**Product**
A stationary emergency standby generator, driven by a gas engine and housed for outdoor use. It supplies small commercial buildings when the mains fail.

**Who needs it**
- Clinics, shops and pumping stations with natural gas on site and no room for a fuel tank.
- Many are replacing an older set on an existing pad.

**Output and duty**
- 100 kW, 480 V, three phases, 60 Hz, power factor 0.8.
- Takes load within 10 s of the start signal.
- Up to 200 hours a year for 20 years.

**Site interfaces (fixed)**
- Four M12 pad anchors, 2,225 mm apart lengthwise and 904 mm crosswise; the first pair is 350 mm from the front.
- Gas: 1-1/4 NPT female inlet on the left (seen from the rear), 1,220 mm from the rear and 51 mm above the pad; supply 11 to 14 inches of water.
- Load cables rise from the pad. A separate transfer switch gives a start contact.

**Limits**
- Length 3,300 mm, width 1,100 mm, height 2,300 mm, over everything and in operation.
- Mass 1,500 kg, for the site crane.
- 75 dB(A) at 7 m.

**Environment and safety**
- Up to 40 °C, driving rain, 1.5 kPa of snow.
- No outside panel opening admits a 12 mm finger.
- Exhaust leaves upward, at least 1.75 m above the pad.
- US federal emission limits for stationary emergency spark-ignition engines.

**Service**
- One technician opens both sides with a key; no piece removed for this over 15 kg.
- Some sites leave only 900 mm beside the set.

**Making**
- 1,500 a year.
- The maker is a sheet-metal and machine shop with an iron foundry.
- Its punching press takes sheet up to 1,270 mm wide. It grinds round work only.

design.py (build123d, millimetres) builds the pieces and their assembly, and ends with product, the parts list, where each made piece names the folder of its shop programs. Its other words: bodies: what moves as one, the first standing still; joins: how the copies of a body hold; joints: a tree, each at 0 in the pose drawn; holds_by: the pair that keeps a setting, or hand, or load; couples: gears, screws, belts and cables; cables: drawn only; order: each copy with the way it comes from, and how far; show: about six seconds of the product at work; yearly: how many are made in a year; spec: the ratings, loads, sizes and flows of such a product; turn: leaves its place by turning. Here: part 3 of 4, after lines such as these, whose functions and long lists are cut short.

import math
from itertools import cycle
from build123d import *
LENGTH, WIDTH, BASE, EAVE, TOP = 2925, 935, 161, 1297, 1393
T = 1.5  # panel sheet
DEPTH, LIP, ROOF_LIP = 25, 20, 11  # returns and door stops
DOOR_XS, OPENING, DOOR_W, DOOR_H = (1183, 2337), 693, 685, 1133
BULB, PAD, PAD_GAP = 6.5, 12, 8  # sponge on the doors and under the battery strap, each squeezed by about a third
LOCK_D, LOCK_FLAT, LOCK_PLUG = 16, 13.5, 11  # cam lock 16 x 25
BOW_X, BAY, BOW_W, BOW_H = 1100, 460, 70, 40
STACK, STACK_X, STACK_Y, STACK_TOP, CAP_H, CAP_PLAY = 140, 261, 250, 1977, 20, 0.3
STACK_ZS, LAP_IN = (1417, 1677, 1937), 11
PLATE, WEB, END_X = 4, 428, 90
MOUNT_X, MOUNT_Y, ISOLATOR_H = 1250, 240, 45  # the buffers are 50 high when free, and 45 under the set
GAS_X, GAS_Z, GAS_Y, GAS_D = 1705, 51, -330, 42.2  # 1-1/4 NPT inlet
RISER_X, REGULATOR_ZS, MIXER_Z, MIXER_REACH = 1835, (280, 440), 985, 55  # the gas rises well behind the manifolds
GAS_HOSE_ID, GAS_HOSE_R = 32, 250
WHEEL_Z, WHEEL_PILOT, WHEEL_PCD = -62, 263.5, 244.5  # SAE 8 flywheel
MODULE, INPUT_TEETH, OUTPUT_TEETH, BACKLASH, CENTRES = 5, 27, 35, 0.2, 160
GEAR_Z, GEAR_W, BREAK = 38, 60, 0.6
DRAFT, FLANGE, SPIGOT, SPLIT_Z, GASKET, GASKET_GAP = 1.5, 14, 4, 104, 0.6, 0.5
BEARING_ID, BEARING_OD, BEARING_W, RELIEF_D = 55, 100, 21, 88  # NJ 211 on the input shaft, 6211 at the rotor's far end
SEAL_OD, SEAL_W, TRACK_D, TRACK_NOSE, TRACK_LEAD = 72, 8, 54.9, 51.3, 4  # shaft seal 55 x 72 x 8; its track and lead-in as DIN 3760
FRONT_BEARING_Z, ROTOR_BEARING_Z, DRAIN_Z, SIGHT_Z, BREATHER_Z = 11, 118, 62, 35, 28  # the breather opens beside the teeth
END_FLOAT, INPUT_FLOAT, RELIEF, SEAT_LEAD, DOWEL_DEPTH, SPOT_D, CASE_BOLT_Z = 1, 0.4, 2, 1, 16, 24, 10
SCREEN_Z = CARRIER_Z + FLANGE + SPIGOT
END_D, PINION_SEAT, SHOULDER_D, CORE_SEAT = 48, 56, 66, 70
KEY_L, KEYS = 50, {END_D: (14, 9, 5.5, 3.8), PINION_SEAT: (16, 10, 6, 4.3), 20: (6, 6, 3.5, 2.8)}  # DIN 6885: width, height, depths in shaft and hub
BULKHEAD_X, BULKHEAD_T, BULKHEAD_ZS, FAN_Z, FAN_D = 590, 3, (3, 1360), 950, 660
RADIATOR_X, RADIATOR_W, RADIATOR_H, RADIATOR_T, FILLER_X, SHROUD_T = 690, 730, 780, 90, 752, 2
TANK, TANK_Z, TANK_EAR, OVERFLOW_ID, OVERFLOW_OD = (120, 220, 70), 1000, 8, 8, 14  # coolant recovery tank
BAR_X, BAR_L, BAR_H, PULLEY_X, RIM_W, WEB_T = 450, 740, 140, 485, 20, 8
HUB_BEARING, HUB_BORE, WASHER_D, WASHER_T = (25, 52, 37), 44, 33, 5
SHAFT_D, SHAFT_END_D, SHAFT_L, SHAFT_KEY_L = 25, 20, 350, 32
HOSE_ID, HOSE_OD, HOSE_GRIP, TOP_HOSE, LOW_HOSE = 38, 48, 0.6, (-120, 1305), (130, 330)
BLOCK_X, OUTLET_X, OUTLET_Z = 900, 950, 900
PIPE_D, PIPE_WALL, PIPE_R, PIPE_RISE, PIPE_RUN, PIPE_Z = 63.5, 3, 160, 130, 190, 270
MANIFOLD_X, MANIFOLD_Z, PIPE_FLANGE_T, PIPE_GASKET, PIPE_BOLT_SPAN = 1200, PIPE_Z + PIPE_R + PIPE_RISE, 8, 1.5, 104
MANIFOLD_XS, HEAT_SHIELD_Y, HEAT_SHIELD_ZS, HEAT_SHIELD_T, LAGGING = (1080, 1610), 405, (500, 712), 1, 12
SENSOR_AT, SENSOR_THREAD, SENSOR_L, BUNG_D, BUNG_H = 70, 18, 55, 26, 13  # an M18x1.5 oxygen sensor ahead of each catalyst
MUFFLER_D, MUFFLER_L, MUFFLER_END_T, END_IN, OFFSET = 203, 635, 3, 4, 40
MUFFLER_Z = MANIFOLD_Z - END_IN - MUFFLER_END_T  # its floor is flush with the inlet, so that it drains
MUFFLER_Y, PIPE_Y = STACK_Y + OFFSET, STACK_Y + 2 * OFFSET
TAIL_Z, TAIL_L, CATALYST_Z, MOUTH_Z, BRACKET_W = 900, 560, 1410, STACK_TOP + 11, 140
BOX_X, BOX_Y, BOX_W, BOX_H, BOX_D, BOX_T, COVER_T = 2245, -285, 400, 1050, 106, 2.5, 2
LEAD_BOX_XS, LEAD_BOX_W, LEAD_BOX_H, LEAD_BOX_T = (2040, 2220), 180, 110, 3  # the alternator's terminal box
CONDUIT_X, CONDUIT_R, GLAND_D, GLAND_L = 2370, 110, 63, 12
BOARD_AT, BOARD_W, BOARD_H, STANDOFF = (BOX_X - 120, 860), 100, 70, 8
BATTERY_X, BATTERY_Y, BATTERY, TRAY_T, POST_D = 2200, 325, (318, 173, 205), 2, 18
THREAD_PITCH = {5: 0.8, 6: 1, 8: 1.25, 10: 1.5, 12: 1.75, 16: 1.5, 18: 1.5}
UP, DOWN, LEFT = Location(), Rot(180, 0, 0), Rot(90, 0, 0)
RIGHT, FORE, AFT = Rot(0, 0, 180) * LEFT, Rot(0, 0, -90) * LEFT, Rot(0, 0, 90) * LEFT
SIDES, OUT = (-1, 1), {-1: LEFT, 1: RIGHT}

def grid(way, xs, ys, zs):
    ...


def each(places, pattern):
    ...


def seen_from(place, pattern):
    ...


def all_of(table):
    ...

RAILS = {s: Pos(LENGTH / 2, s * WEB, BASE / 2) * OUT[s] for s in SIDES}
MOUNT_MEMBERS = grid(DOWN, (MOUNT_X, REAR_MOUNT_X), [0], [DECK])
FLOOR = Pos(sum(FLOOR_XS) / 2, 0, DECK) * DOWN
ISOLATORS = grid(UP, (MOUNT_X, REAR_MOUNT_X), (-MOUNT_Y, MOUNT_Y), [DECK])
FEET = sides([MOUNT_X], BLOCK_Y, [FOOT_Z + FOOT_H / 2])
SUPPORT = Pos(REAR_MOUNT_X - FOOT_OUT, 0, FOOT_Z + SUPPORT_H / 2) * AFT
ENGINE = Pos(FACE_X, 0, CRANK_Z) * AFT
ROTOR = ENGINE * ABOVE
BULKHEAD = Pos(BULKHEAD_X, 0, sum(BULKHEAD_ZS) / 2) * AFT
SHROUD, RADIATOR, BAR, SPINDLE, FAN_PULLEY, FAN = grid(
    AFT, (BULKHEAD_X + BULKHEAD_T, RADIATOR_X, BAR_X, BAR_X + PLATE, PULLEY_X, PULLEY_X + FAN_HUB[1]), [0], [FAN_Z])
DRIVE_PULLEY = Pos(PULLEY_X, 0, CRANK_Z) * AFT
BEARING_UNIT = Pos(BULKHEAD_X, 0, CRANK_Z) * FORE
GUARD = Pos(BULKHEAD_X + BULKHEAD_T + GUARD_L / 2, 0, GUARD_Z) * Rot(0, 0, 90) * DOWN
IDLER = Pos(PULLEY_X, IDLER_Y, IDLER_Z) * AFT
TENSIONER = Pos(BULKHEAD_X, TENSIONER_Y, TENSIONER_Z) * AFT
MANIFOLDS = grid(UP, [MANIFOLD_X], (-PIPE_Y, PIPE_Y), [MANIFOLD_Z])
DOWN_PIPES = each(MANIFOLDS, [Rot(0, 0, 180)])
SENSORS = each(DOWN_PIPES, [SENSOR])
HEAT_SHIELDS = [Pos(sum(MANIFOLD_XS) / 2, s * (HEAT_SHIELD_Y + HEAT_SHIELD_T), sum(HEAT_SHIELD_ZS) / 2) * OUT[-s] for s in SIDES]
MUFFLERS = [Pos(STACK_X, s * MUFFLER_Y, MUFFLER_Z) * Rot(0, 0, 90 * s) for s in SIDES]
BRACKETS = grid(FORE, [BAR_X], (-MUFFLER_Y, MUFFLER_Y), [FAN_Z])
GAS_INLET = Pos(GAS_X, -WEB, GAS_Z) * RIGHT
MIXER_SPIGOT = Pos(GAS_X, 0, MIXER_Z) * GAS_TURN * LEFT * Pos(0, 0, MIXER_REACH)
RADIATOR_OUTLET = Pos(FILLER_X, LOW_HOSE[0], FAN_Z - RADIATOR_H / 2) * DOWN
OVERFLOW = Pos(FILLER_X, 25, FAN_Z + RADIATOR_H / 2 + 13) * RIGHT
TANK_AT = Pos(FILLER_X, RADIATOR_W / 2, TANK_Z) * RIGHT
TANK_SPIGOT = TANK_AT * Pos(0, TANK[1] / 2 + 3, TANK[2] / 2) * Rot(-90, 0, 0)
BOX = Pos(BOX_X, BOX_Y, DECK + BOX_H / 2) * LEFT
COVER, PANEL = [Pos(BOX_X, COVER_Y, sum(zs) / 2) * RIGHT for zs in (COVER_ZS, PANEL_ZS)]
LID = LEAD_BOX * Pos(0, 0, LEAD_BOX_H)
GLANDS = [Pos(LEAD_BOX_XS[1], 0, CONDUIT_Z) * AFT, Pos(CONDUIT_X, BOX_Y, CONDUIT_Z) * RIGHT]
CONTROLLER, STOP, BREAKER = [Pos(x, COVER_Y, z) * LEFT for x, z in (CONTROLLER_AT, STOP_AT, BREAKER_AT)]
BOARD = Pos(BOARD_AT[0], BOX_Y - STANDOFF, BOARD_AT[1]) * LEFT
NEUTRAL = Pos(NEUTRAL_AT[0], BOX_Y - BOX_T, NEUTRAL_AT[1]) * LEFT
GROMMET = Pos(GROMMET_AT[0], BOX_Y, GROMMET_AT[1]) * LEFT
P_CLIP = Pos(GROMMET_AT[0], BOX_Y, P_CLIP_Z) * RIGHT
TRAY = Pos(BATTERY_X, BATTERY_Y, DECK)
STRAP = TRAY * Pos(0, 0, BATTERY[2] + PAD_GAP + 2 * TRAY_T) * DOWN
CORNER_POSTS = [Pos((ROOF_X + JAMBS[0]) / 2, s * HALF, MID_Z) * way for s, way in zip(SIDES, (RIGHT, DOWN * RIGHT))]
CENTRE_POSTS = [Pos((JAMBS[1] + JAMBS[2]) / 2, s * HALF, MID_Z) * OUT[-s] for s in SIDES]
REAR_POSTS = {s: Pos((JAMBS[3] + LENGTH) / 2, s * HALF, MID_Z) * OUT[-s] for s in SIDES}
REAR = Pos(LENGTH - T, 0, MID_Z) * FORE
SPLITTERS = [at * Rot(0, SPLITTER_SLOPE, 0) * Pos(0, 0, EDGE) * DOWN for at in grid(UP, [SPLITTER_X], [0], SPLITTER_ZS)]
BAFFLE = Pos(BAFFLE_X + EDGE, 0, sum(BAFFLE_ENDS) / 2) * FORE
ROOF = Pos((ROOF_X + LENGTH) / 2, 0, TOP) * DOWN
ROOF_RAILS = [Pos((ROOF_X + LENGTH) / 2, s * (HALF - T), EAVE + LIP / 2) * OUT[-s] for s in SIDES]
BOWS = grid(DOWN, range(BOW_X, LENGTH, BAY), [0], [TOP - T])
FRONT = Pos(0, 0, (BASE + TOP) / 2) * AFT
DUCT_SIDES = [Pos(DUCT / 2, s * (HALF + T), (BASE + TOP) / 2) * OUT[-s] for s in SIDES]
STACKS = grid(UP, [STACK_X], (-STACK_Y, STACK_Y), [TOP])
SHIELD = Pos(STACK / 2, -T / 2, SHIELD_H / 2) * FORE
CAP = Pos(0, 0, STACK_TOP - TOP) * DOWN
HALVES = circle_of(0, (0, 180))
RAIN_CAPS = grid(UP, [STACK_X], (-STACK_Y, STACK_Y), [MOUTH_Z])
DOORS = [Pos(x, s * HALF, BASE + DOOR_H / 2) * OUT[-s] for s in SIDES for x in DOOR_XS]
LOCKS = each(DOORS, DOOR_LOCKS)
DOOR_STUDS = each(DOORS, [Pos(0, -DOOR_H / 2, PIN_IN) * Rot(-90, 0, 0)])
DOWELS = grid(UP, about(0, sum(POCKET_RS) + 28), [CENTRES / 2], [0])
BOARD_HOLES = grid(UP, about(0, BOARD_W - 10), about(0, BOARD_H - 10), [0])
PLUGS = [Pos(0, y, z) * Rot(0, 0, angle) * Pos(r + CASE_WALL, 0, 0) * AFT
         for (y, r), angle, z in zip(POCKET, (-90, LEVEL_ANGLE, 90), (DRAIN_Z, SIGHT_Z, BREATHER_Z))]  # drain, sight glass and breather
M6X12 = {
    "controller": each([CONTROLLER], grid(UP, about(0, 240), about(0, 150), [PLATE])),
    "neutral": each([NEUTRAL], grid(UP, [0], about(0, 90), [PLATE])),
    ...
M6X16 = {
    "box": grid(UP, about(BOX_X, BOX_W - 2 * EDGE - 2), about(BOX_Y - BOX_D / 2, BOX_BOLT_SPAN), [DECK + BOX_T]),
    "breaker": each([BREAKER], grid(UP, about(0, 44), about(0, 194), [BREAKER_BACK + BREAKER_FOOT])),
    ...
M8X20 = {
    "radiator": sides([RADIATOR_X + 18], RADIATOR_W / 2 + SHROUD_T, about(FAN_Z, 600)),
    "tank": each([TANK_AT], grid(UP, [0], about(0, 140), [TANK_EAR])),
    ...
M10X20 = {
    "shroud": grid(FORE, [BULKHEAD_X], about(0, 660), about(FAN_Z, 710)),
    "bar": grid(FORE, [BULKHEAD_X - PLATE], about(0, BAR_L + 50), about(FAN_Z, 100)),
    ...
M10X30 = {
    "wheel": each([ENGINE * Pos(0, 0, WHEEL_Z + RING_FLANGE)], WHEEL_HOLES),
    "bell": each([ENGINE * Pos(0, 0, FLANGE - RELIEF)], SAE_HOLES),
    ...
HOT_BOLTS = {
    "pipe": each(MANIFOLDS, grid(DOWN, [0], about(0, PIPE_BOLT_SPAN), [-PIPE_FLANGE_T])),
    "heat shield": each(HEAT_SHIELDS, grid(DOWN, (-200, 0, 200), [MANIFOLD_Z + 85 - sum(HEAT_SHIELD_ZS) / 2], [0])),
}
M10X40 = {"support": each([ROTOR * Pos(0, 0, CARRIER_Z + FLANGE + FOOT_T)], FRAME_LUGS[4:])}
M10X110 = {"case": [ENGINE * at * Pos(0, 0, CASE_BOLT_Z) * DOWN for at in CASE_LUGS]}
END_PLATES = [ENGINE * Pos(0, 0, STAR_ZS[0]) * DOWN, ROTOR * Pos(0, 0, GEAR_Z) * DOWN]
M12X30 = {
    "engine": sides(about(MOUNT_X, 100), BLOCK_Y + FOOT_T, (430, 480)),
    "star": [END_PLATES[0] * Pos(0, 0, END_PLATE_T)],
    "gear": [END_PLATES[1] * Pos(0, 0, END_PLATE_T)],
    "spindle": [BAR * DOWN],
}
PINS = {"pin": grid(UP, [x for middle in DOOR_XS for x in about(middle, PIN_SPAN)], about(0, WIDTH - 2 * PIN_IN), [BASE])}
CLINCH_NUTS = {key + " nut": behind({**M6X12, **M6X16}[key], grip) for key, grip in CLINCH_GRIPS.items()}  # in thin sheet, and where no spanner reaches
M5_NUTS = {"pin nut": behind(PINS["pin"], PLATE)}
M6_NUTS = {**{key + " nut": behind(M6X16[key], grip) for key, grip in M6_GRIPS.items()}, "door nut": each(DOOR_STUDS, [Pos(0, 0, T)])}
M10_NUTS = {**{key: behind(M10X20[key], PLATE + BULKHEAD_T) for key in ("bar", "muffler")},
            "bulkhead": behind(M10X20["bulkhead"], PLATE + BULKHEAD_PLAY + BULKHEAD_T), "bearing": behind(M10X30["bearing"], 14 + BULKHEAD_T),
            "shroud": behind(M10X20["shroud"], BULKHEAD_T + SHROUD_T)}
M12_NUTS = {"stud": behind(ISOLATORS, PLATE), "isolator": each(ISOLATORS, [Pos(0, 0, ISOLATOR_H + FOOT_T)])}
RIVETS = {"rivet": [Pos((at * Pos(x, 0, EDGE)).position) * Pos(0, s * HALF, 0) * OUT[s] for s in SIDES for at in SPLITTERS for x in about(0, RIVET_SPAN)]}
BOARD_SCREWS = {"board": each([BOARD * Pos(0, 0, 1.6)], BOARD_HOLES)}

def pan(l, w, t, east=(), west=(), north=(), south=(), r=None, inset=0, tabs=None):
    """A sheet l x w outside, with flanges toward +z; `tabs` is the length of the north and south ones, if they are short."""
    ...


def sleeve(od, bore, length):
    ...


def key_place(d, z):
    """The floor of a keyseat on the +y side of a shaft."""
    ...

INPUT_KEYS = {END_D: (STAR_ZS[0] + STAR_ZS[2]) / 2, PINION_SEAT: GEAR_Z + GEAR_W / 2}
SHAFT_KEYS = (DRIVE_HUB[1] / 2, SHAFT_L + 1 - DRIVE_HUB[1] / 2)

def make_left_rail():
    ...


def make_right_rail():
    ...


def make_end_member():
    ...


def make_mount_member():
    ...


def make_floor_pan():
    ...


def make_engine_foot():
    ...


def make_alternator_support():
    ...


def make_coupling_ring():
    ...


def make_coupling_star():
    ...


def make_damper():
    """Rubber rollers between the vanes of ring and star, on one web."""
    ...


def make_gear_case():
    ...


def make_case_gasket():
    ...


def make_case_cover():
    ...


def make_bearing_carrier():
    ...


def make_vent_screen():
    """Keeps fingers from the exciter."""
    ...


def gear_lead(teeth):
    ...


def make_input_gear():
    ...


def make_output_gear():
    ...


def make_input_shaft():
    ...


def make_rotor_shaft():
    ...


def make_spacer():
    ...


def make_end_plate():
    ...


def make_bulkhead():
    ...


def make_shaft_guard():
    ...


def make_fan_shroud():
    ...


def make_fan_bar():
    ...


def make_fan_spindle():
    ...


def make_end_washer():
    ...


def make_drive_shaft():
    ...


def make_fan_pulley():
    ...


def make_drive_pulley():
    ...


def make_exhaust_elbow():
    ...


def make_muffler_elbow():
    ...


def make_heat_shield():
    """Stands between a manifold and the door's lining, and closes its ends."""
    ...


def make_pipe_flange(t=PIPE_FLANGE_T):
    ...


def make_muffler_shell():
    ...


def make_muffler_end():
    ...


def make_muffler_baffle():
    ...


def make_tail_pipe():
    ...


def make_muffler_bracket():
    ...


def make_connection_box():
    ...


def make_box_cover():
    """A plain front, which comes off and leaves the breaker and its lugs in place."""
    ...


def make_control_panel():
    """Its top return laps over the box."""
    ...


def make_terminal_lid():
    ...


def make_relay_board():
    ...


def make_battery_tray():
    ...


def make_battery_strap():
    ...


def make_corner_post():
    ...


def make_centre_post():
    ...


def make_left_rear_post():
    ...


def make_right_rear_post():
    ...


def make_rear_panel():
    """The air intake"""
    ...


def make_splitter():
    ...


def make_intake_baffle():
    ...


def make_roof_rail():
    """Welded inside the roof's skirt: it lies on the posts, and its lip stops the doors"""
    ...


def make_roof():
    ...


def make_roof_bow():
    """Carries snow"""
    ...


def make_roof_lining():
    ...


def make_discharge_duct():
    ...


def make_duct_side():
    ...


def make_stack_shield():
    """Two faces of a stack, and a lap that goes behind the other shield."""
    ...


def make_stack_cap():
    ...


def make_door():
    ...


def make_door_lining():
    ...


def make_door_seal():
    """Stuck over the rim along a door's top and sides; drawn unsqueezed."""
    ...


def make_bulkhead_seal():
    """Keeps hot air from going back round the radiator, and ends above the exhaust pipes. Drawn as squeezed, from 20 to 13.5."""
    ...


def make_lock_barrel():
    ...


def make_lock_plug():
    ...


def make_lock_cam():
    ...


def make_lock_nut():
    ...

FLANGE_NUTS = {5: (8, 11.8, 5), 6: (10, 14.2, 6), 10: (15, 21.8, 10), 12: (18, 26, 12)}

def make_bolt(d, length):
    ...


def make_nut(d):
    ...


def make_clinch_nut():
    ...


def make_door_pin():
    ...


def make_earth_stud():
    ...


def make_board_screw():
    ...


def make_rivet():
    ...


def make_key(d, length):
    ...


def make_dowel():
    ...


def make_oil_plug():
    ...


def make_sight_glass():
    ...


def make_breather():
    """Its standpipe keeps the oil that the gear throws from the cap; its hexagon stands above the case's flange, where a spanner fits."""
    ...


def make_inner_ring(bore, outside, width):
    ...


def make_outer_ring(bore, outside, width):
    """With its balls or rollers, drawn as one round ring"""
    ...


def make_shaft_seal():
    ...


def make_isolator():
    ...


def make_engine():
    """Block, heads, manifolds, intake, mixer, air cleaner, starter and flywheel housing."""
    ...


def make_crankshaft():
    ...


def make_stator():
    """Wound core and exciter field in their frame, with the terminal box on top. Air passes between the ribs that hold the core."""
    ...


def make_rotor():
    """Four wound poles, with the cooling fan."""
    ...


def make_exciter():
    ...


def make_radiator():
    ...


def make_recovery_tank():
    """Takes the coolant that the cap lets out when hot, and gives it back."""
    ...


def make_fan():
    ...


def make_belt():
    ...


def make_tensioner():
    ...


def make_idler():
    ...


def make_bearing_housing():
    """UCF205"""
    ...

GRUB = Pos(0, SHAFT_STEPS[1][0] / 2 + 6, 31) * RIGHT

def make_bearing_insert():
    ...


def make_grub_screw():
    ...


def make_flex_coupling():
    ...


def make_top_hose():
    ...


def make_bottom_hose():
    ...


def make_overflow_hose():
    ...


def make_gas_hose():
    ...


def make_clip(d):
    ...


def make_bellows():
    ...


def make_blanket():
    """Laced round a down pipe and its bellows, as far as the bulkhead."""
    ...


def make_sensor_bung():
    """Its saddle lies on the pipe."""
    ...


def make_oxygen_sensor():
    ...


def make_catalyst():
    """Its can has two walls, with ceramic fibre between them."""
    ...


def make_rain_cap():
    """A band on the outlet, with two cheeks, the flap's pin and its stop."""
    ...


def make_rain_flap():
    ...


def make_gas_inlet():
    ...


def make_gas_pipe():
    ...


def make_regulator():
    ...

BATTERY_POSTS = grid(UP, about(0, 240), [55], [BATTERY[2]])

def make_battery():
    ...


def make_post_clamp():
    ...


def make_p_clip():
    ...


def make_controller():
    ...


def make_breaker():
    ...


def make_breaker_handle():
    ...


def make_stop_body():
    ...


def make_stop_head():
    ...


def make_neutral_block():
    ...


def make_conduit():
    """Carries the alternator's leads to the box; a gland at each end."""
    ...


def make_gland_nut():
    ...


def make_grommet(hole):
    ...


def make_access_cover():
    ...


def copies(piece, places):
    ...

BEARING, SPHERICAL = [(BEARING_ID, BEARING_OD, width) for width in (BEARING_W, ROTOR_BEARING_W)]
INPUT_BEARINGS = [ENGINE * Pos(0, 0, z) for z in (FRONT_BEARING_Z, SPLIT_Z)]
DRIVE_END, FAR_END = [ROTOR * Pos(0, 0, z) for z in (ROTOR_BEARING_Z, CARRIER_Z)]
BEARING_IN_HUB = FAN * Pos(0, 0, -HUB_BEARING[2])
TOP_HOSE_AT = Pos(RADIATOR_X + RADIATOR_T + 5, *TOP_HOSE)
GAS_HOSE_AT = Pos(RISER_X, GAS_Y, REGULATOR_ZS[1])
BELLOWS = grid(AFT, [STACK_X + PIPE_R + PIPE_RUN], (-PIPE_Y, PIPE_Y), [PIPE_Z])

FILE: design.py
PLUS, MINUS = each([TRAY * Pos(0, 0, TRAY_T)], BATTERY_POSTS)
CATALYSTS = grid(UP, [STACK_X], (-STACK_Y, STACK_Y), [CATALYST_Z])

if __name__ == "__main__":
    assembly = Compound(children=[
        RAILS[-1] * make_left_rail(),  # Left rail-1
        RAILS[1] * make_right_rail(),  # Right rail-1
        *copies(make_end_member(), [Pos(END_X, 0, BASE / 2) * AFT, Pos(LENGTH - END_X, 0, BASE / 2) * FORE]),  # End member

        *copies(make_mount_member(), MOUNT_MEMBERS),  # Mount member
        FLOOR * make_floor_pan(),  # Floor pan-1
        *copies(make_isolator(), ISOLATORS),  # Isolator
        *copies(make_engine_foot(), FEET),  # Engine foot
        SUPPORT * make_alternator_support(),  # Alternator support-1
        ENGINE * make_engine(),  # Engine-1
        ENGINE * make_crankshaft(),  # Crankshaft-1
        ENGINE * make_coupling_ring(),  # Coupling ring-1
        ENGINE * make_coupling_star(),  # Coupling star-1
        ENGINE * Pos(0, 0, WHEEL_Z) * make_damper(),  # Damper-1
        ENGINE * make_gear_case(),  # Gear case-1
        ENGINE * Pos(0, 0, SPLIT_Z - GASKET) * make_case_gasket(),  # Case gasket-1
        ENGINE * make_case_cover(),  # Case cover-1
        *copies(make_dowel(), each([ENGINE * Pos(0, 0, SPLIT_Z - 13)], DOWELS)),  # Dowel
        ENGINE * PLUGS[0] * make_oil_plug(),  # Drain plug-1
        ENGINE * PLUGS[1] * make_sight_glass(),  # Sight glass-1
        ENGINE * PLUGS[2] * make_breather(),  # Breather-1
        ENGINE * make_input_shaft(),  # Input shaft-1
        ENGINE * Pos(0, 0, GEAR_Z) * make_input_gear(),  # Input gear-1
        ENGINE * Pos(0, 0, FRONT_BEARING_Z + BEARING_W) * make_spacer(),  # Spacer-1
        ROTOR * make_rotor_shaft(),  # Rotor shaft-1
        ROTOR * Pos(0, 0, GEAR_Z) * make_output_gear(),  # Output gear-1
        *copies(make_end_plate(), END_PLATES),  # End plate
        *copies(make_key(END_D, KEY_L), [ENGINE * key_place(END_D, INPUT_KEYS[END_D]), ROTOR * key_place(END_D, INPUT_KEYS[PINION_SEAT])]),  # End key
        ENGINE * key_place(PINION_SEAT, INPUT_KEYS[PINION_SEAT]) * make_key(PINION_SEAT, KEY_L),  # Gear key-1
        *copies(make_inner_ring(*BEARING), INPUT_BEARINGS),  # Roller bearing inner ring
        *copies(make_outer_ring(*BEARING), INPUT_BEARINGS),  # Roller bearing outer ring
        DRIVE_END * make_inner_ring(*SPHERICAL),  # Spherical bearing inner ring-1
        DRIVE_END * make_outer_ring(*SPHERICAL),  # Spherical bearing outer ring-1
        FAR_END * make_inner_ring(*BEARING),  # Bearing inner ring-1
        FAR_END * make_outer_ring(*BEARING),  # Bearing outer ring-1
        *copies(make_shaft_seal(), [ENGINE, ROTOR * Pos(0, 0, SPLIT_Z + SEAT_LEAD + SEAL_W) * DOWN]),  # Shaft seal
        ROTOR * make_rotor(),  # Wound rotor-1
        ROTOR * make_exciter(),  # Exciter rotor-1
        ROTOR * make_stator(),  # Wound stator-1
        LID * make_terminal_lid(),  # Terminal lid-1
        GLANDS[0] * make_conduit(),  # Conduit-1
        *copies(make_gland_nut(), [at * Pos(0, 0, -wall) for at, wall in zip(GLANDS, (LEAD_BOX_T, BOX_T))]),  # Gland nut
        ROTOR * make_bearing_carrier(),  # Bearing carrier-1
        ROTOR * Pos(0, 0, SCREEN_Z) * make_vent_screen(),  # Vent screen-1
        BULKHEAD * make_bulkhead(),  # Bulkhead-1
        Pos(BULKHEAD_X, 0, 0) * make_bulkhead_seal(),  # Bulkhead seal-1
        GUARD * make_shaft_guard(),  # Shaft guard-1
        SHROUD * make_fan_shroud(),  # Fan shroud-1
        RADIATOR * make_radiator(),  # Radiator-1
        TANK_AT * make_recovery_tank(),  # Recovery tank-1
        OVERFLOW * make_overflow_hose(),  # Overflow hose-1
        *copies(make_clip(OVERFLOW_OD), each([OVERFLOW, TANK_SPIGOT], [Pos(0, 0, 4)])),  # Overflow clip
        BAR * make_fan_bar(),  # Fan bar-1
        SPINDLE * make_fan_spindle(),  # Fan spindle-1
        BEARING_IN_HUB * make_inner_ring(*HUB_BEARING),  # Hub bearing inner ring-1
        BEARING_IN_HUB * make_outer_ring(*HUB_BEARING),  # Hub bearing outer ring-1
        FAN_PULLEY * make_fan_pulley(),  # Fan pulley-1
        FAN * make_fan(),  # Fan-1
        *copies(make_end_washer(), [FAN, DRIVE_PULLEY * DOWN]),  # End washer
        DRIVE_PULLEY * make_drive_shaft(),  # Drive shaft-1
        DRIVE_PULLEY * make_drive_pulley(),  # Drive pulley-1
        *copies(make_key(SHAFT_END_D, SHAFT_KEY_L), [DRIVE_PULLEY * key_place(SHAFT_END_D, z) for z in SHAFT_KEYS]),  # Shaft key
        DRIVE_PULLEY * Pos(0, 0, SHAFT_L) * make_flex_coupling(),  # Disc coupling-1
        BEARING_UNIT * make_bearing_housing(),  # Flange bearing housing-1
        BEARING_UNIT * make_bearing_insert(),  # Flange bearing ring-1
        BEARING_UNIT * GRUB * make_grub_screw(),  # Grub screw-1
        TENSIONER * make_tensioner(),  # Tensioner-1
        IDLER * make_idler(),  # Idler-1
        DRIVE_PULLEY * Pos(0, 0, RIM_W / 2) * make_belt(),  # Belt-1
        TOP_HOSE_AT * make_top_hose(),  # Top hose-1
        RADIATOR_OUTLET * make_bottom_hose(),  # Bottom hose-1
        *copies(make_clip(HOSE_OD), each([TOP_HOSE_AT * AFT, Pos(OUTLET_X, TOP_HOSE[0], OUTLET_Z), RADIATOR_OUTLET, Pos(BLOCK_X, *LOW_HOSE) * FORE], [Pos(0, 0, 14)])),  # Hose clip
        *copies(make_exhaust_elbow(), DOWN_PIPES),  # Exhaust elbow
        *copies(make_sensor_bung(), SENSORS),  # Sensor bung
        *copies(make_oxygen_sensor(), SENSORS),  # Oxygen sensor
        *copies(make_muffler_elbow(), grid(UP, [STACK_X], (-PIPE_Y, PIPE_Y), [MANIFOLD_Z])),  # Muffler elbow
        *copies(make_heat_shield(), HEAT_SHIELDS),  # Heat shield
        *copies(make_blanket(), DOWN_PIPES),  # Exhaust blanket
        *copies(make_pipe_flange(), each(MANIFOLDS, [Pos(0, 0, -PIPE_FLANGE_T)])),  # Pipe flange
        *copies(make_pipe_flange(PIPE_GASKET), MANIFOLDS),  # Pipe gasket
        *copies(make_bellows(), BELLOWS),  # Bellows
        *copies(make_muffler_shell(), MUFFLERS),  # Muffler shell
        *copies(make_muffler_end(), each(MUFFLERS, [Pos(0, 0, END_IN), Pos(0, 0, MUFFLER_L - END_IN - MUFFLER_END_T) * HALVES[1]])),  # Muffler end
        *copies(make_muffler_baffle(), each(MUFFLERS, [Pos(0, 0, TAIL_Z + 20 - MUFFLER_Z) * HALVES[1]])),  # Muffler baffle
        *copies(make_tail_pipe(), grid(UP, [STACK_X], (-STACK_Y, STACK_Y), [TAIL_Z])),  # Tail pipe
        *copies(make_muffler_bracket(), BRACKETS),  # Muffler bracket
        *copies(make_catalyst(), CATALYSTS),  # Catalyst
        *copies(make_rain_cap(), RAIN_CAPS),  # Rain cap
        *copies(make_rain_flap(), RAIN_CAPS),  # Rain flap
        GAS_INLET * make_gas_inlet(),  # Gas inlet-1
        GAS_INLET * make_gas_pipe(),  # Gas pipe-1
        Pos(RISER_X, GAS_Y, REGULATOR_ZS[0]) * make_regulator(),  # Gas regulator-1
        GAS_HOSE_AT * make_gas_hose(),  # Gas hose-1
        *copies(make_clip(GAS_HOSE_ID + 10), each([GAS_HOSE_AT, MIXER_SPIGOT], [Pos(0, 0, 10)])),  # Gas clip
        TRAY * make_battery_tray(),  # Battery tray-1
        TRAY * Pos(0, 0, TRAY_T) * make_battery(),  # Battery-1
        STRAP * make_battery_strap(),  # Battery strap-1
        STRAP * Pos(0, 0, TRAY_T) * pan(BATTERY[0] - 18, 40, PAD),  # Battery pad-1
        PLUS * make_post_clamp(),  # Plus terminal-1
        MINUS * make_post_clamp(),  # Minus terminal-1
        BOX * make_connection_box(),  # Connection box-1
        GROMMET * make_grommet(60),  # Grommet-1
        P_CLIP * make_p_clip(),  # Harness clip-1

        *copies(sleeve(4.2, 3, STANDOFF), each([BOARD * Pos(0, 0, -STANDOFF)], BOARD_HOLES)),  # Standoff
        BOARD * make_relay_board(),  # Relay board-1
        NEUTRAL * make_neutral_block(),  # Neutral block-1
        COVER * make_box_cover(),  # Box cover-1
        PANEL * make_control_panel(),  # Control panel-1
        CONTROLLER * make_controller(),  # Controller-1
        BREAKER * make_breaker(),  # Breaker-1
        BREAKER * make_breaker_handle(),  # Breaker handle-1
        STOP * make_stop_body(),  # Stop button body-1
        STOP * make_stop_head(),  # Stop button head-1
        STOP * Pos(0, 0, -COVER_T - 6) * sleeve(29, 22, 6),  # Stop button nut-1
        *copies(make_corner_post(), CORNER_POSTS),  # Corner post
        *copies(make_centre_post(), CENTRE_POSTS),  # Centre post
        REAR_POSTS[-1] * make_left_rear_post(),  # Left rear post-1
        REAR_POSTS[1] * make_right_rear_post(),  # Right rear post-1
        REAR * make_rear_panel(),  # Rear panel-1
        *copies(make_splitter(), SPLITTERS),  # Splitter
        BAFFLE * make_intake_baffle(),  # Intake baffle-1
        ROOF * make_roof(),  # Roof-1
        *copies(make_roof_rail(), ROOF_RAILS),  # Roof rail
        *copies(make_roof_bow(), BOWS),  # Roof bow
        *copies(make_roof_lining(), each(BOWS, [Pos(BAY / 2, 0, 0)])),  # Roof lining
        Pos(FILLER_X, 0, TOP) * DOWN * make_access_cover(),  # Access cover-1
        FRONT * make_discharge_duct(),  # Discharge duct-1
        *copies(make_duct_side(), DUCT_SIDES),  # Duct side
        *copies(make_stack_shield(), each(each(STACKS, HALVES), [SHIELD])),  # Stack shield
        *copies(make_stack_cap(), each(STACKS, [CAP])),  # Stack cap
        *copies(make_door(), DOORS),  # Door
        *copies(make_door_lining(), each(DOORS, [Pos(0, 0, T)])),  # Door lining
        *copies(make_door_seal(), DOORS),  # Door seal
        *copies(make_lock_barrel(), LOCKS),  # Lock barrel
        *copies(make_lock_plug(), LOCKS),  # Lock plug
        *copies(make_lock_cam(), LOCKS),  # Lock cam
        *copies(make_lock_nut(), LOCKS),  # Lock nut
        *copies(make_door_pin(), all_of(PINS)),  # Door pin
        *copies(make_earth_stud(), DOOR_STUDS),  # Earth stud
        *copies(make_rivet(), all_of(RIVETS)),  # Rivet
        *copies(make_board_screw(), all_of(BOARD_SCREWS)),  # Board screw
        *copies(make_bolt(6, 12), all_of(M6X12)),  # Bolt M6x12
        *copies(make_bolt(6, 16), all_of(M6X16)),  # Bolt M6x16
        *copies(make_bolt(8, 20), all_of(M8X20)),  # Bolt M8x20
        *copies(make_bolt(10, 20), all_of(M10X20)),  # Bolt M10x20
        *copies(make_bolt(10, 30), all_of(M10X30)),  # Bolt M10x30
        *copies(make_bolt(10, 40), all_of(M10X40)),  # Bolt M10x40
        *copies(make_bolt(10, 110), all_of(M10X110)),  # Bolt M10x110
        *copies(make_bolt(10, 30), all_of(HOT_BOLTS)),  # Exhaust bolt
        *copies(make_bolt(12, 30), all_of(M12X30)),  # Bolt M12x30
        *copies(make_nut(5), all_of(M5_NUTS)),  # Nut M5
        *copies(make_nut(6), all_of(M6_NUTS)),  # Nut M6
        *copies(make_nut(10), all_of(M10_NUTS)),  # Nut M10
        *copies(make_nut(12), all_of(M12_NUTS)),  # Nut M12
        *copies(make_clinch_nut(), all_of(CLINCH_NUTS)),  # Clinch nut
    ])


FASTENERS = {"Board screw": BOARD_SCREWS, "Door pin": PINS, "Rivet": RIVETS, "Bolt M6x12": M6X12, "Bolt M6x16": M6X16,
             "Bolt M8x20": M8X20, "Bolt M10x20": M10X20, "Bolt M10x30": M10X30, "Bolt M10x40": M10X40, "Bolt M10x110": M10X110, "Bolt M12x30": M12X30,
             "Exhaust bolt": HOT_BOLTS, "Nut M5": M5_NUTS, "Nut M6": M6_NUTS, "Nut M10": M10_NUTS, "Nut M12": M12_NUTS, "Clinch nut": CLINCH_NUTS}
PX, MX, PY, MY, PZ, MZ = [1, 0, 0], [-1, 0, 0], [0, 1, 0], [0, -1, 0], [0, 0, 1], [0, 0, -1]


def point(at, x=0, y=0, z=0):
    return [round(v, 3) for v in (at * Pos(x, y, z)).position]


def way(at):
    return [round(v, 6) for v in Plane(at).z_dir]


def named(piece, *numbers):
    return [f"{piece}-{n}" for n in numbers or [1]]


def one(*pieces):
    return [f"{piece}-1" for piece in pieces]


def upto(piece, count):
    return named(piece, *range(1, count + 1))


def fasteners(key):
    """The name and place of each fastener of one pattern."""
    return [(f"{piece}-{n}", at) for piece, table in FASTENERS.items()
            for n, (its_key, at) in enumerate([(k, at) for k in table for at in table[k]], 1) if its_key == key]


def names(*keys):
    return [name for key in keys for name, _ in fasteners(key)]


def put(what, side=None, travel=100):
    return {"put": [what] if isinstance(what, str) else what, **({"from": side, "travel": travel} if side else {})}


def fix(*keys, travel=20, then=None):
    """Steps that drive the fasteners of these patterns, those of one kind and way together; `then` gives the rest of a fastener's way out."""
    steps = {}
    for key in keys:
        for name, at in fasteners(key):
            path = [[travel * v for v in way(at)], *(then(*at.position) if then else [])]
            steps.setdefault((key, name.rpartition("-")[0], str(path)), {"put": [], "path": path})["put"].append(name)
    return list(steps.values())


def to_door(x, y, z):
    return [[0, -math.copysign(26, y), 0], [min(DOOR_XS, key=lambda door_x: abs(door_x - x)) - x, 0, 0]]


def out_of_rail(x, y, z):
    return [[0, math.copysign(40, y), 0]]


def past_pipe(x, y, z):
    return [[PIPE_D, 0, 0]] * (abs(x - STACK_X) < 1) + [[0, math.copysign(STACK_Y, y), 0]]


def group(name, steps, side=None, travel=100, **more):
    return [{"group": name, "steps": steps}, {**put("@" + name, side, travel), **more}]


def made(material, finish, *pieces):
    return {piece: {"folder": piece.lower().replace(" ", "_"), "material": material, "finish": finish} for piece in pieces}


def bought(name, material, finish, grams, threads=(), **more):
    return {"bought": name, "material": material, "finish": finish, "grams": grams, **({"threads": list(threads)} if threads else {}), **more}


def thread(d, z0, z1, at=UP, male=True, pitch=None):
    return {"male": male, "d": d, "pitch": pitch or THREAD_PITCH[d], "from": point(at, z=z0), "to": point(at, z=z1)}


def taps(place, pattern, d, z0, z1):
    return [thread(d, z0, z1, at, False) for at in seen_from(place, pattern)]


def bolt(d, length, grams):
    return bought(f"hex flange bolt M{d} x {length}, class 8.8, zinc plated, DIN 6921, with locking patch", "steel, class 8.8", "zinc steel", grams, [thread(d, 0, -length)])


def bearing(kind, n=1):
    return named(kind + " inner ring", n) + named(kind + " outer ring", n)


def hinge(name, at, on="frame", **more):
    return {"name": name, "type": "hinge", "on": on, "moves": name, "at": point(at), "axis": way(at), **more}


def wire(d, colour, *ends, body="frame"):
    """A cable through places that face along its run."""
    return {"d": d, "finish": colour + " plastic", "through": [[body, point(at), way(at)] for at in ends]}


def door_lead(n):
    """Earths a door at the nearest post's foot. It is unplugged there before the door is lifted off, and is drawn as part of the door"""
    stud, side = (DOOR_STUDS[n - 1] * Pos(0, 0, 5)).position, DOOR_SIDES[n]
    foot = min(((at * Pos(0, 0, 4)).position for at in M6X16["foot"]), key=lambda at: (at - stud).length)
    along = AFT if foot.X > stud.X else FORE
    jamb = Pos(stud.X, side * WEB, BASE + 25) * along * Pos(0, 0, DOOR_W / 2 - LIP)
    return wire(4, "green", Pos(stud) * along, jamb, Pos(foot) * OUT[side], body=f"door {n}")


WHITE, BLACK, GREY, STEEL, NPT = "white paint", "black paint", "grey paint", "bright steel", 2.209
ENGINE_NAME = "6.8 L V10 gas engine, 125 kW at 2333 rpm, SAE 3 housing, with 12 V starter and its relay, charging alternator, ignition, mixer with fuel trim valve, and throttle"
LOCK_NAME, STOP_NAME = "quarter-turn key latch, barrel 16 x 25, cam 30", "latching mushroom stop switch for a 22 mm hole, 1 NC"
BREAKER_NAME, TENSIONER_NAME = "moulded-case circuit breaker, 3 poles, 480 V 175 A", "spring belt tensioner with ball-bearing idler, section A, 100 mm"
UNIT_NAME, RAIN_CAP_NAME = "four-bolt flange bearing for a 25 mm shaft, bolts 70 apart", "hinged exhaust rain cap for a 63.5 mm pipe, low, with band clamp"
ROLLER_NAME, SPHERICAL_NAME = "cylindrical roller bearing NJ 211, open, 55 x 100 x 21", "sealed spherical roller bearing BS2-2211-2RS, 55 x 100 x 31"
PIECES = {
    **made("mild steel S235", BLACK, "Left rail", "Right rail", "End member", "Mount member", "Floor pan", "Engine foot", "Alternator support",
           "Bulkhead", "Shaft guard", "Fan bar", "Exhaust elbow", "Muffler elbow", "Pipe flange", "Muffler end", "Muffler baffle", "Tail pipe", "Muffler bracket"),
    **made("steel DC01", BLACK, "Fan shroud", "Muffler shell", "Battery tray", "Battery strap", "Vent screen"),
    **made("steel DC01", GREY, "Connection box", "Box cover", "Control panel", "Terminal lid"),
    **made("stainless steel 430", "stainless steel", "Heat shield"),
    **made("steel DC01", WHITE, "Corner post", "Centre post", "Left rear post", "Right rear post", "Rear panel", "Splitter", "Intake baffle", "Discharge duct", "Door"),
    **made("aluminium 5052-H32", WHITE, "Roof", "Roof rail", "Roof bow", "Duct side", "Stack shield", "Stack cap"),
    **made("foam", "dark grey foam", "Roof lining", "Door lining"),
    **made("cast iron", GREY, "Gear case", "Case cover", "Bearing carrier", "Fan pulley", "Drive pulley", "Coupling ring"),
    **made("ductile iron", GREY, "Coupling star"),
    **made("case-hardening steel 16MnCr5", STEEL, "Input gear", "Output gear"),
    **made("alloy steel 42CrMo4", STEEL, "Input shaft", "Rotor shaft"),
    **made("steel C45", STEEL, "Spacer"),
    **made("steel C45", "zinc steel", "Fan spindle", "Drive shaft"),
    **made("mild steel S235", "zinc steel", "End plate", "End washer"),
    **made("rubber NBR", "black rubber", "Damper", "Case gasket"),
    **made("FR4", "green", "Relay board"),
    "Engine": bought(ENGINE_NAME, "cast iron", "dark grey paint", 290000, taps(ENGINE, M10X30["bell"], 10, RELIEF - FLANGE, -34)
                     + taps(ENGINE, HOT_BOLTS["pipe"], 10, -PIPE_FLANGE_T - PIPE_GASKET, -34) + taps(ENGINE, HOT_BOLTS["heat shield"], 10, -HEAT_SHIELD_T, -34)
                     + taps(ENGINE, M12X30["engine"], 12, -10, -34)),
    "Crankshaft": bought(ENGINE_NAME, "steel", STEEL, 60000, taps(ENGINE, M10X30["wheel"], 10, -11, -34)),
    "Wound stator": bought("wound stator with exciter field and terminal box, 4 poles, 100 kW, 480 V, 60 Hz", "steel", "blue paint", 220000,
                           taps(ROTOR, M10X30["frame"] + M10X30["carrier"], 10, -FLANGE, -36) + taps(ROTOR, M10X40["support"], 10, -24, -46)
                           + taps(ROTOR, M6X12["stator earth"], 6, 0, -15) + taps(ROTOR, M6X12["lid"], 6, -T, -15)),
    "Wound rotor": bought("wound rotor with fan, 4 poles, 100 kW, bore 70", "steel", "copper", 115000),
    "Exciter rotor": bought("exciter armature with rotating rectifier, bore 66", "steel", "copper", 9000),
    "Isolator": bought("rubber buffer mount 75 x 50 M12, two studs 37 mm, 45 high under 2.2 kN", "steel and rubber", "black", 490,
                       [thread(12, 0, -37), thread(12, ISOLATOR_H, ISOLATOR_H + 37)]),  # drawn rigid, at the height that they have under the set
    "Dowel": {"bought": "ISO2338 8x24"},
    "Drain plug": bought("magnetic oil drain plug M16x1.5, taper thread", "mild steel S235", "blackened steel", 12, [thread(16, -2, -12)]),
    "Sight glass": bought("oil level sight glass M16x1.5, taper thread", "brass", "brass", 35, [thread(16, 4, -12)]),
    "Breather": bought("gearbox filler and breather plug M16x1.5, taper thread, with a baffled standpipe", "brass", "brass", 130, [thread(16, 4, -12)]),
    "End key": bought("parallel key DIN6885 A 14 x 9 x 50, steel C45", "steel C45", STEEL, 46),
    "Gear key": bought("parallel key DIN6885 A 16 x 10 x 50, steel C45", "steel C45", STEEL, 58),
    "Shaft key": bought("parallel key DIN6885 A 6 x 6 x 32, steel C45", "steel C45", STEEL, 9),
    "Bearing inner ring": bought("ball bearing 6211-2RS, 55 x 100 x 21", "bearing steel 100Cr6", STEEL, 220),
    "Bearing outer ring": bought("ball bearing 6211-2RS, 55 x 100 x 21", "bearing steel 100Cr6", STEEL, 390),
    "Roller bearing inner ring": bought(ROLLER_NAME, "bearing steel 100Cr6", STEEL, 230),
    "Roller bearing outer ring": bought(ROLLER_NAME, "bearing steel 100Cr6", STEEL, 450),
    "Spherical bearing inner ring": bought(SPHERICAL_NAME, "bearing steel 100Cr6", STEEL, 330),
    "Spherical bearing outer ring": bought(SPHERICAL_NAME, "bearing steel 100Cr6", STEEL, 670),
    "Hub bearing inner ring": bought("sealed double-row hub bearing 25 x 52 x 37", "bearing steel 100Cr6", STEEL, 110),
    "Hub bearing outer ring": bought("sealed double-row hub bearing 25 x 52 x 37", "bearing steel 100Cr6", STEEL, 200),
    "Flange bearing housing": bought(UNIT_NAME, "cast iron", "green paint", 745),
    "Flange bearing ring": bought(UNIT_NAME, "bearing steel 100Cr6", STEEL, 86, [thread(6, -1.6, -6, GRUB, False)]),
    "Grub screw": {"bought": "ISO4026 M6x6"},
    "Shaft seal": bought("rotary shaft seal 55 x 72 x 8, type A, FKM", "rubber FKM", "black rubber", 32),
    "Radiator": bought("radiator, core 680 x 660 x 70, with 13 psi cap and drain cock", "aluminium", "aluminium", 24000,
                       taps(RADIATOR, M8X20["radiator"], 8, -SHROUD_T, -23) + taps(RADIATOR, M8X20["tank"], 8, -TANK_EAR, -23)),
    "Recovery tank": bought("coolant recovery bottle 1.2 L, with dip tube and vented cap", "PP", "white plastic", 400),
    "Overflow hose": bought("coolant hose 8 x 14, EPDM", "rubber EPDM", "black rubber", 80, flexible=True),
    "Overflow clip": bought("worm-drive hose clip 10-16", "stainless steel 304", "stainless steel", 12),
    "Fan": bought("axial engine fan 660 mm, 9 blades", "PA6-GF30", "black plastic", 2600),
    "Disc coupling": bought("flexible rubber-fabric disc coupling for 3 degrees and 3 mm of end float, keyed clamp hubs, bores 20", "steel", STEEL, 1500),  # with the self-aligning flange bearing, it lets the engine rock
    "Tensioner": bought(TENSIONER_NAME, "steel", "blue paint", 1500, [thread(10, 0, -22, male=False)]),
    "Idler": bought(TENSIONER_NAME, "steel", "zinc steel", 600),
    "Belt": bought("V-belt A, 13 x 8, inside length 1550", "rubber", "black rubber", 166, flexible=True),
    "Top hose": bought("coolant hose elbow 38 x 48, EPDM", "rubber EPDM", "black rubber", 420, flexible=True),
    "Bottom hose": bought("coolant hose elbow 38 x 48, EPDM, legs 220 and 143", "rubber EPDM", "black rubber", 270, flexible=True),
    "Gas hose": bought("gas hose 32 x 42, NBR", "rubber NBR", "black rubber", 540, flexible=True),
    "Hose clip": bought("worm-drive hose clip 40-60", "stainless steel 304", "stainless steel", 25),
    "Gas clip": bought("worm-drive hose clip 32-50", "stainless steel 304", "stainless steel", 22),
    "Pipe gasket": bought("exhaust flange gasket 63.5 mm, embossed steel, 1.5 mm fitted", "stainless steel 304", "stainless steel", 30),
    "Bellows": bought("exhaust bellows 63.5 mm, 20 convolutions, with a band clamp at each end", "stainless steel 304", "stainless steel", 1100),
    "Exhaust blanket": bought("lace-on exhaust blanket, 12 mm glass-fibre felt in steel mesh, for 700 C", "glass-fibre felt", "grey fabric", 700),
    "Sensor bung": bought("weld-on saddle bung M18x1.5 for a 63.5 mm pipe", "mild steel S235", BLACK, 30, [thread(SENSOR_THREAD, 0, -BUNG_H, male=False)]),
    "Oxygen sensor": bought("zirconia oxygen sensor M18x1.5, unheated, two wires, with sealing ring", "stainless steel 304", "stainless steel", 90, [thread(SENSOR_THREAD, 0, -10)]),
    "Catalyst": bought("three-way catalyst 63.5 mm, insulated double-walled can, with a band clamp at its inlet", "stainless steel 304", "stainless steel", 3000),
    "Rain cap": bought(RAIN_CAP_NAME, "stainless steel 304", "stainless steel", 35),
    "Rain flap": bought(RAIN_CAP_NAME, "stainless steel 304", "stainless steel", 50),
    "Gas inlet": bought("flanged coupling, 1-1/4 NPT female", "cast iron", BLACK, 900,
                        [thread(GAS_D, *zs, male=False, pitch=NPT) for zs in ((0, 18), (48, 30))] + taps(GAS_INLET, M10X20["gas"], 10, -PLATE, -22)),
    "Gas pipe": bought("steel pipe with two elbows, 1-1/4 NPT male ends", "steel", "yellow paint", 1400,
                       [thread(GAS_D, 30, 48, pitch=NPT), thread(GAS_D, 18, 0, Pos(GAS_X - RISER_X, REGULATOR_ZS[0] - GAS_Z, GAS_Y + WEB) * RIGHT, pitch=NPT)]),
    "Gas regulator": bought("gas regulator with 12 V 15 W shut-off solenoid, 1-1/4 NPT", "aluminium", "aluminium", 3500, [thread(GAS_D, 0, 20, male=False, pitch=NPT)]),
    "Battery": bought("starter battery group 27F, 12 V 700 A", "PP", "black plastic", 23000),
    "Battery pad": bought("self-adhesive EPDM sponge strip 40 x 12, cut to length", "foam", "black foam", 20),
    "Plus terminal": bought("battery post clamp, insulated, with a 15 A fuse for the control feed", "brass", "red plastic", 110),
    "Minus terminal": bought("battery post clamp, insulated", "brass", "black plastic", 90),
    "Harness clip": bought("rubber-lined loop clamp for a 25 mm loom, one 6.4 hole", "zinc steel", "zinc steel", 18),
    "Grommet": bought("rubber grommet for a 60 mm hole, 2.5 mm panel", "rubber", "black rubber", 12),

    "Conduit": bought("liquid-tight flexible conduit 52 x 60, with an M63x1.5 gland at each end", "PA6", "black plastic", 550,
                      [thread(GLAND_D, 0, -GLAND_L, at, pitch=1.5) for at in seen_from(GLANDS[0], GLANDS)]),
    "Gland nut": bought("gland lock nut M63x1.5", "brass", "brass", 55, [thread(GLAND_D, 0, -6, male=False, pitch=1.5)]),
    "Standoff": {"bought": "STANDOFF M3x8"},
    "Board screw": {"bought": "ISO7045 M3x6"},
    "Neutral block": bought("insulated neutral terminal block, 600 V 200 A", "bakelite", "black plastic", 350),
    "Controller": bought("generator controller 12 V 10 W, with voltage regulator, governor driver, air/fuel control and 5 A battery charger", "PC V0", "black plastic", 1200),
    "Breaker": bought(BREAKER_NAME, "bakelite", "dark grey plastic", 5000),
    "Breaker handle": bought(BREAKER_NAME, "bakelite", "black plastic", 20),
    "Stop button body": bought(STOP_NAME, "PA6", "black plastic", 31, [thread(22, -0.5, -13, pitch=1.5)]),
    "Stop button head": bought(STOP_NAME, "PA6", "red plastic", 14),
    "Stop button nut": bought(STOP_NAME, "PA6", "grey plastic", 4, [thread(22, 0, 6, male=False, pitch=1.5)]),
    "Access cover": bought("push-in blanking plug for a 100 mm hole", "rubber EPDM", "white rubber", 60),
    "Door seal": bought("self-adhesive edge seal with a 6.5 mm bulb, EPDM sponge, cut to length", "foam", "black foam", 250),
    "Bulkhead seal": bought("self-adhesive EPDM sponge strip 15 x 20, cut to length", "foam", "black foam", 110),
    "Lock barrel": bought(LOCK_NAME, "zinc die-cast", "chrome", 17, [thread(LOCK_D, 0, 0.2 - DEPTH, pitch=1)]),
    "Lock plug": bought(LOCK_NAME, "zinc die-cast", "zinc steel", 14),
    "Lock cam": bought(LOCK_NAME, "zinc steel", "zinc steel", 7),
    "Lock nut": bought(LOCK_NAME, "zinc steel", "zinc steel", 2, [thread(LOCK_D, -T, -T - 2.5, male=False, pitch=1)]),
    "Door pin": {"bought": "ISO4762 M5x12"},
    "Earth stud": {"bought": "STUD M6x16"},
    "Rivet": bought("blind rivet 4.8 x 8, dome, steel, grip 2.5 to 4", "steel", "zinc steel", 2, set=True),
    "Exhaust bolt": bought("hex flange bolt M10 x 30, heat-resistant steel 1.4980 for 700 C, unplated", "stainless steel A286", "stainless steel", 34, [thread(10, 0, -30)]),
    "Clinch nut": {"bought": "CLINCH M6"},
    "Bolt M6x12": bolt(6, 12, 7), "Bolt M6x16": bolt(6, 16, 8), "Bolt M8x20": bolt(8, 20, 17), "Bolt M10x20": bolt(10, 20, 28),
    "Bolt M10x30": bolt(10, 30, 34), "Bolt M10x40": bolt(10, 40, 40), "Bolt M10x110": bolt(10, 110, 82), "Bolt M12x30": bolt(12, 30, 50),
    **{f"Nut M{d}": bought(f"serrated flange nut M{d}, class 8, zinc plated, DIN 6923", "steel, class 8", "zinc steel", grams, [thread(d, 0, d, male=False)])
       for d, grams in zip(FLANGE_NUTS, (2, 4, 13, 20))},
}
MEMBERS = upto("End member", 2) + upto("Mount member", 2)
PAIR, FOUR = (1, 2), (1, 2, 3, 4)
DOOR_SIDES = dict(zip(FOUR, (-1, -1, 1, 1)))
CAMS = {n: (2 * n - 1, 2 * n) for n in FOUR}
HOSES = {"Top hose-1": one("Radiator", "Engine"), "Bottom hose-1": one("Radiator", "Engine"), "Gas hose-1": one("Gas regulator", "Engine"),
         "Overflow hose-1": one("Radiator", "Recovery tank")}
CLIPS = dict(zip(upto("Hose clip", 4) + upto("Gas clip", 2) + upto("Overflow clip", 2), [hose for hose in HOSES for _ in PAIR]))
SHEETS = {  # those that take a pattern's clinch nuts, in turn
    "battery": one("Floor pan"), "controller": one("Control panel"), "rear": one("Rear panel"), "baffle": one("Intake baffle"), "side": one("Discharge duct"),
    **dict.fromkeys(("breaker", "cover", "panel", "neutral", "clip"), one("Connection box")), **dict.fromkeys(("rear eave", "duct", "skirt"), one("Roof")),
    "post": named("Corner post", 1, 1, 2, 2), "eave": upto("Roof rail", 2),
    "lap": named("Stack shield", *[n for n in (2, 1, 4, 3) for _ in STACK_ZS]), **dict.fromkeys(("stack", "cap"), named("Stack shield", *sorted(2 * FOUR)))}
CLINCHED = [(nut, sheet, way(at)) for key in SHEETS for (nut, at), sheet in zip(fasteners(key + " nut"), cycle(SHEETS[key]))]

JOINS = [
    *[[member, rail, "weld"] for member in MEMBERS + one("Floor pan") for rail in one("Left rail", "Right rail")],  # MIG fillets
    *[[a, b, "weld"] for n in PAIR for a, b in [
        (f"Pipe flange-{n}", f"Exhaust elbow-{n}"), (f"Muffler elbow-{n}", f"Muffler end-{2 * n - 1}"), (f"Muffler end-{2 * n - 1}", f"Muffler shell-{n}"),
        (f"Muffler end-{2 * n}", f"Muffler shell-{n}"), (f"Muffler end-{2 * n}", f"Tail pipe-{n}"), (f"Muffler baffle-{n}", f"Tail pipe-{n}"),
        (f"Muffler bracket-{n}", f"Muffler shell-{n}"), (f"Sensor bung-{n}", f"Exhaust elbow-{n}")]],
    *[[piece, "Input shaft-1", "press"] for piece in one("Input gear", "Coupling star") + upto("Roller bearing inner ring", 2)],
    *[[piece, "Rotor shaft-1", "press"] for piece in one("Output gear", "Wound rotor", "Exciter rotor", "Spherical bearing inner ring", "Bearing inner ring")],
    *[[piece, "Gear case-1", "press"] for piece in named("Dowel", 1, 2) + one("Shaft seal")],
    ["Shaft seal-2", "Case cover-1", "press"],
    ["Hub bearing inner ring-1", "Fan spindle-1", "press"], ["Hub bearing outer ring-1", "Fan pulley-1", "press"],
    ["Disc coupling-1", "Drive shaft-1", "clamp"], ["Disc coupling-1", "Crankshaft-1", "clamp"],
    *[[clip, hose, "clamp"] for clip, hose in CLIPS.items()],
    *[[hose, spigot, "clamp"] for hose in HOSES for spigot in HOSES[hose]],
    *[[f"Bellows-{n}", elbow, "clamp"] for n in PAIR for elbow in (f"Exhaust elbow-{n}", f"Muffler elbow-{n}")],
    *[[f"Exhaust blanket-{n}", f"Exhaust elbow-{n}", "tie"] for n in PAIR],
    *[[f"Rain cap-{n}", f"Catalyst-{n}", "clamp"] for n in PAIR],
    *[[f"Catalyst-{n}", f"Tail pipe-{n}", "clamp"] for n in PAIR],
    *[[terminal, "Battery-1", "clamp"] for terminal in one("Plus terminal", "Minus terminal")],
    ["Battery pad-1", "Battery strap-1", "glue"], ["Bulkhead seal-1", "Bulkhead-1", "glue"],
    *[[f"Earth stud-{n}", f"Door-{n}", "press"] for n in FOUR],
    *[[standoff, "Connection box-1", "press"] for standoff in upto("Standoff", 4)],
    *[[nut, sheet, "press"] for nut, sheet, _ in CLINCHED],
    ["Grommet-1", "Connection box-1", "snap"],
    *[[piece, "Roof-1", "weld"] for piece in upto("Roof rail", 2) + upto("Roof bow", len(BOWS))],  # spot welds
    ["Access cover-1", "Roof-1", "snap"],
    *[[lining, "Roof-1", "glue"] for lining in upto("Roof lining", len(BOWS))],
    *[[f"{piece}-{n}", f"Door-{n}", "glue"] for n in FOUR for piece in ("Door lining", "Door seal")],
]


def with_nuts(sheet):
    """A sheet, and the clinch nuts that are pressed into it."""
    steps = {}
    for nut, its_sheet, side in CLINCHED:
        if its_sheet == sheet:
            steps.setdefault(str(side), put([], side, 10))["put"].append(nut)
    return [put(sheet), *steps.values()]


def nutted(sheet, side, travel=100):
    return group(sheet.lower().replace("-", " "), with_nuts(sheet), side, travel)


def clipped(piece, *clips):
    """A hose with its clips slid on, each from its own side."""
    return [put(piece), *[put(clip, side, 40) for clip, side in clips]]


INPUT = [put("Input shaft-1"), put("Gear key-1", PZ), put("Input gear-1", MX, 200), put("Spacer-1", MX, 150),
         put(bearing("Roller bearing"), MX, 150), put(bearing("Roller bearing", 2), PX)]
CASE = [put("Gear case-1"), put("Shaft seal-1", PX, 120), put(upto("Dowel", 2), PX),
        *[put(plug, way(ENGINE * at)) for plug, at in zip(one("Drain plug", "Sight glass", "Breather"), PLUGS)]]
GEARED_ALTERNATOR = [  # the cores are pressed onto the bare shaft, and the gears and the star go on hot, so that no bearing carries a press's force
    put("Rotor shaft-1"), put("Wound rotor-1", PX, 600), put("Exciter rotor-1", PX, 200), put(bearing("Bearing"), PX), put(bearing("Spherical bearing"), MX, 150),
    *group("cover", [put("Case cover-1"), put("Shaft seal-2", MX)], MX, 150), put("End key-2", PZ, 20), put("Output gear-1", MX), put("End plate-2", MX), *fix("gear", travel=35),
    *group("input", INPUT, MX, 130, lead=gear_lead(INPUT_TEETH), at=point(ENGINE)), put("Case gasket-1", MX, 200), *group("case", CASE, MX, 200), *fix("case", travel=130),
    put("End key-1", PZ, 20), put("Coupling star-1", MX), put("End plate-1", MX), *fix("star", travel=35),
    put("Wound stator-1", PX, 620), *fix("frame", travel=36, then=lambda x, y, z: [[0, math.copysign(300, y), 0]]),
    put("Bearing carrier-1", PX), put("Alternator support-1", PX), put("Vent screen-1", PX), *fix("carrier", "support", "screen", "stator earth", travel=45),
    put("Conduit-1", PX, 40), {**put("Gland nut-1"), "path": [[-15, 0, 0], [0, 0, 120]]}, put("Terminal lid-1", PZ), *fix("lid")]
POWER_SET = [
    put(one("Engine", "Crankshaft")), put("Coupling ring-1", PX), *fix("wheel", travel=35), put("Damper-1", PX),
    *group("geared alternator", GEARED_ALTERNATOR, PX), *fix("bell", travel=32), put("Engine foot-1", MY), put("Engine foot-2", PY), *fix("engine", travel=35),
    *[step for n in PAIR for step in group(f"down pipe {n}", [put(f"Exhaust elbow-{n}"), put(f"Sensor bung-{n}", PX), put(f"Pipe flange-{n}", PZ), put(f"Pipe gasket-{n}", PZ)], MZ)],
    *fix("pipe", travel=35), put(upto("Oxygen sensor", 2), PX, 40),
    put("Heat shield-1", MY), put("Heat shield-2", PY), *fix("heat shield", travel=35), put("Disc coupling-1", MX),
    *group("gas hose", clipped("Gas hose-1", ("Gas clip-1", MZ), ("Gas clip-2", way(MIXER_SPIGOT * DOWN))), way(MIXER_SPIGOT), 60)]
RECOVERY = [put("Recovery tank-1"), *group("overflow hose", clipped("Overflow hose-1", ("Overflow clip-1", MY), ("Overflow clip-2", MZ)), PZ, 40)]
FAN_DRIVE = [
    put("Fan bar-1"), put("Fan spindle-1", PX), *fix("spindle", travel=35),
    *group("fan pulley", [put("Fan pulley-1"), put(bearing("Hub bearing"), PX)], PX),
    put("End washer-1", PX), *fix("spindle end", travel=25), put("Fan-1", PX), *fix("fan", travel=25)]
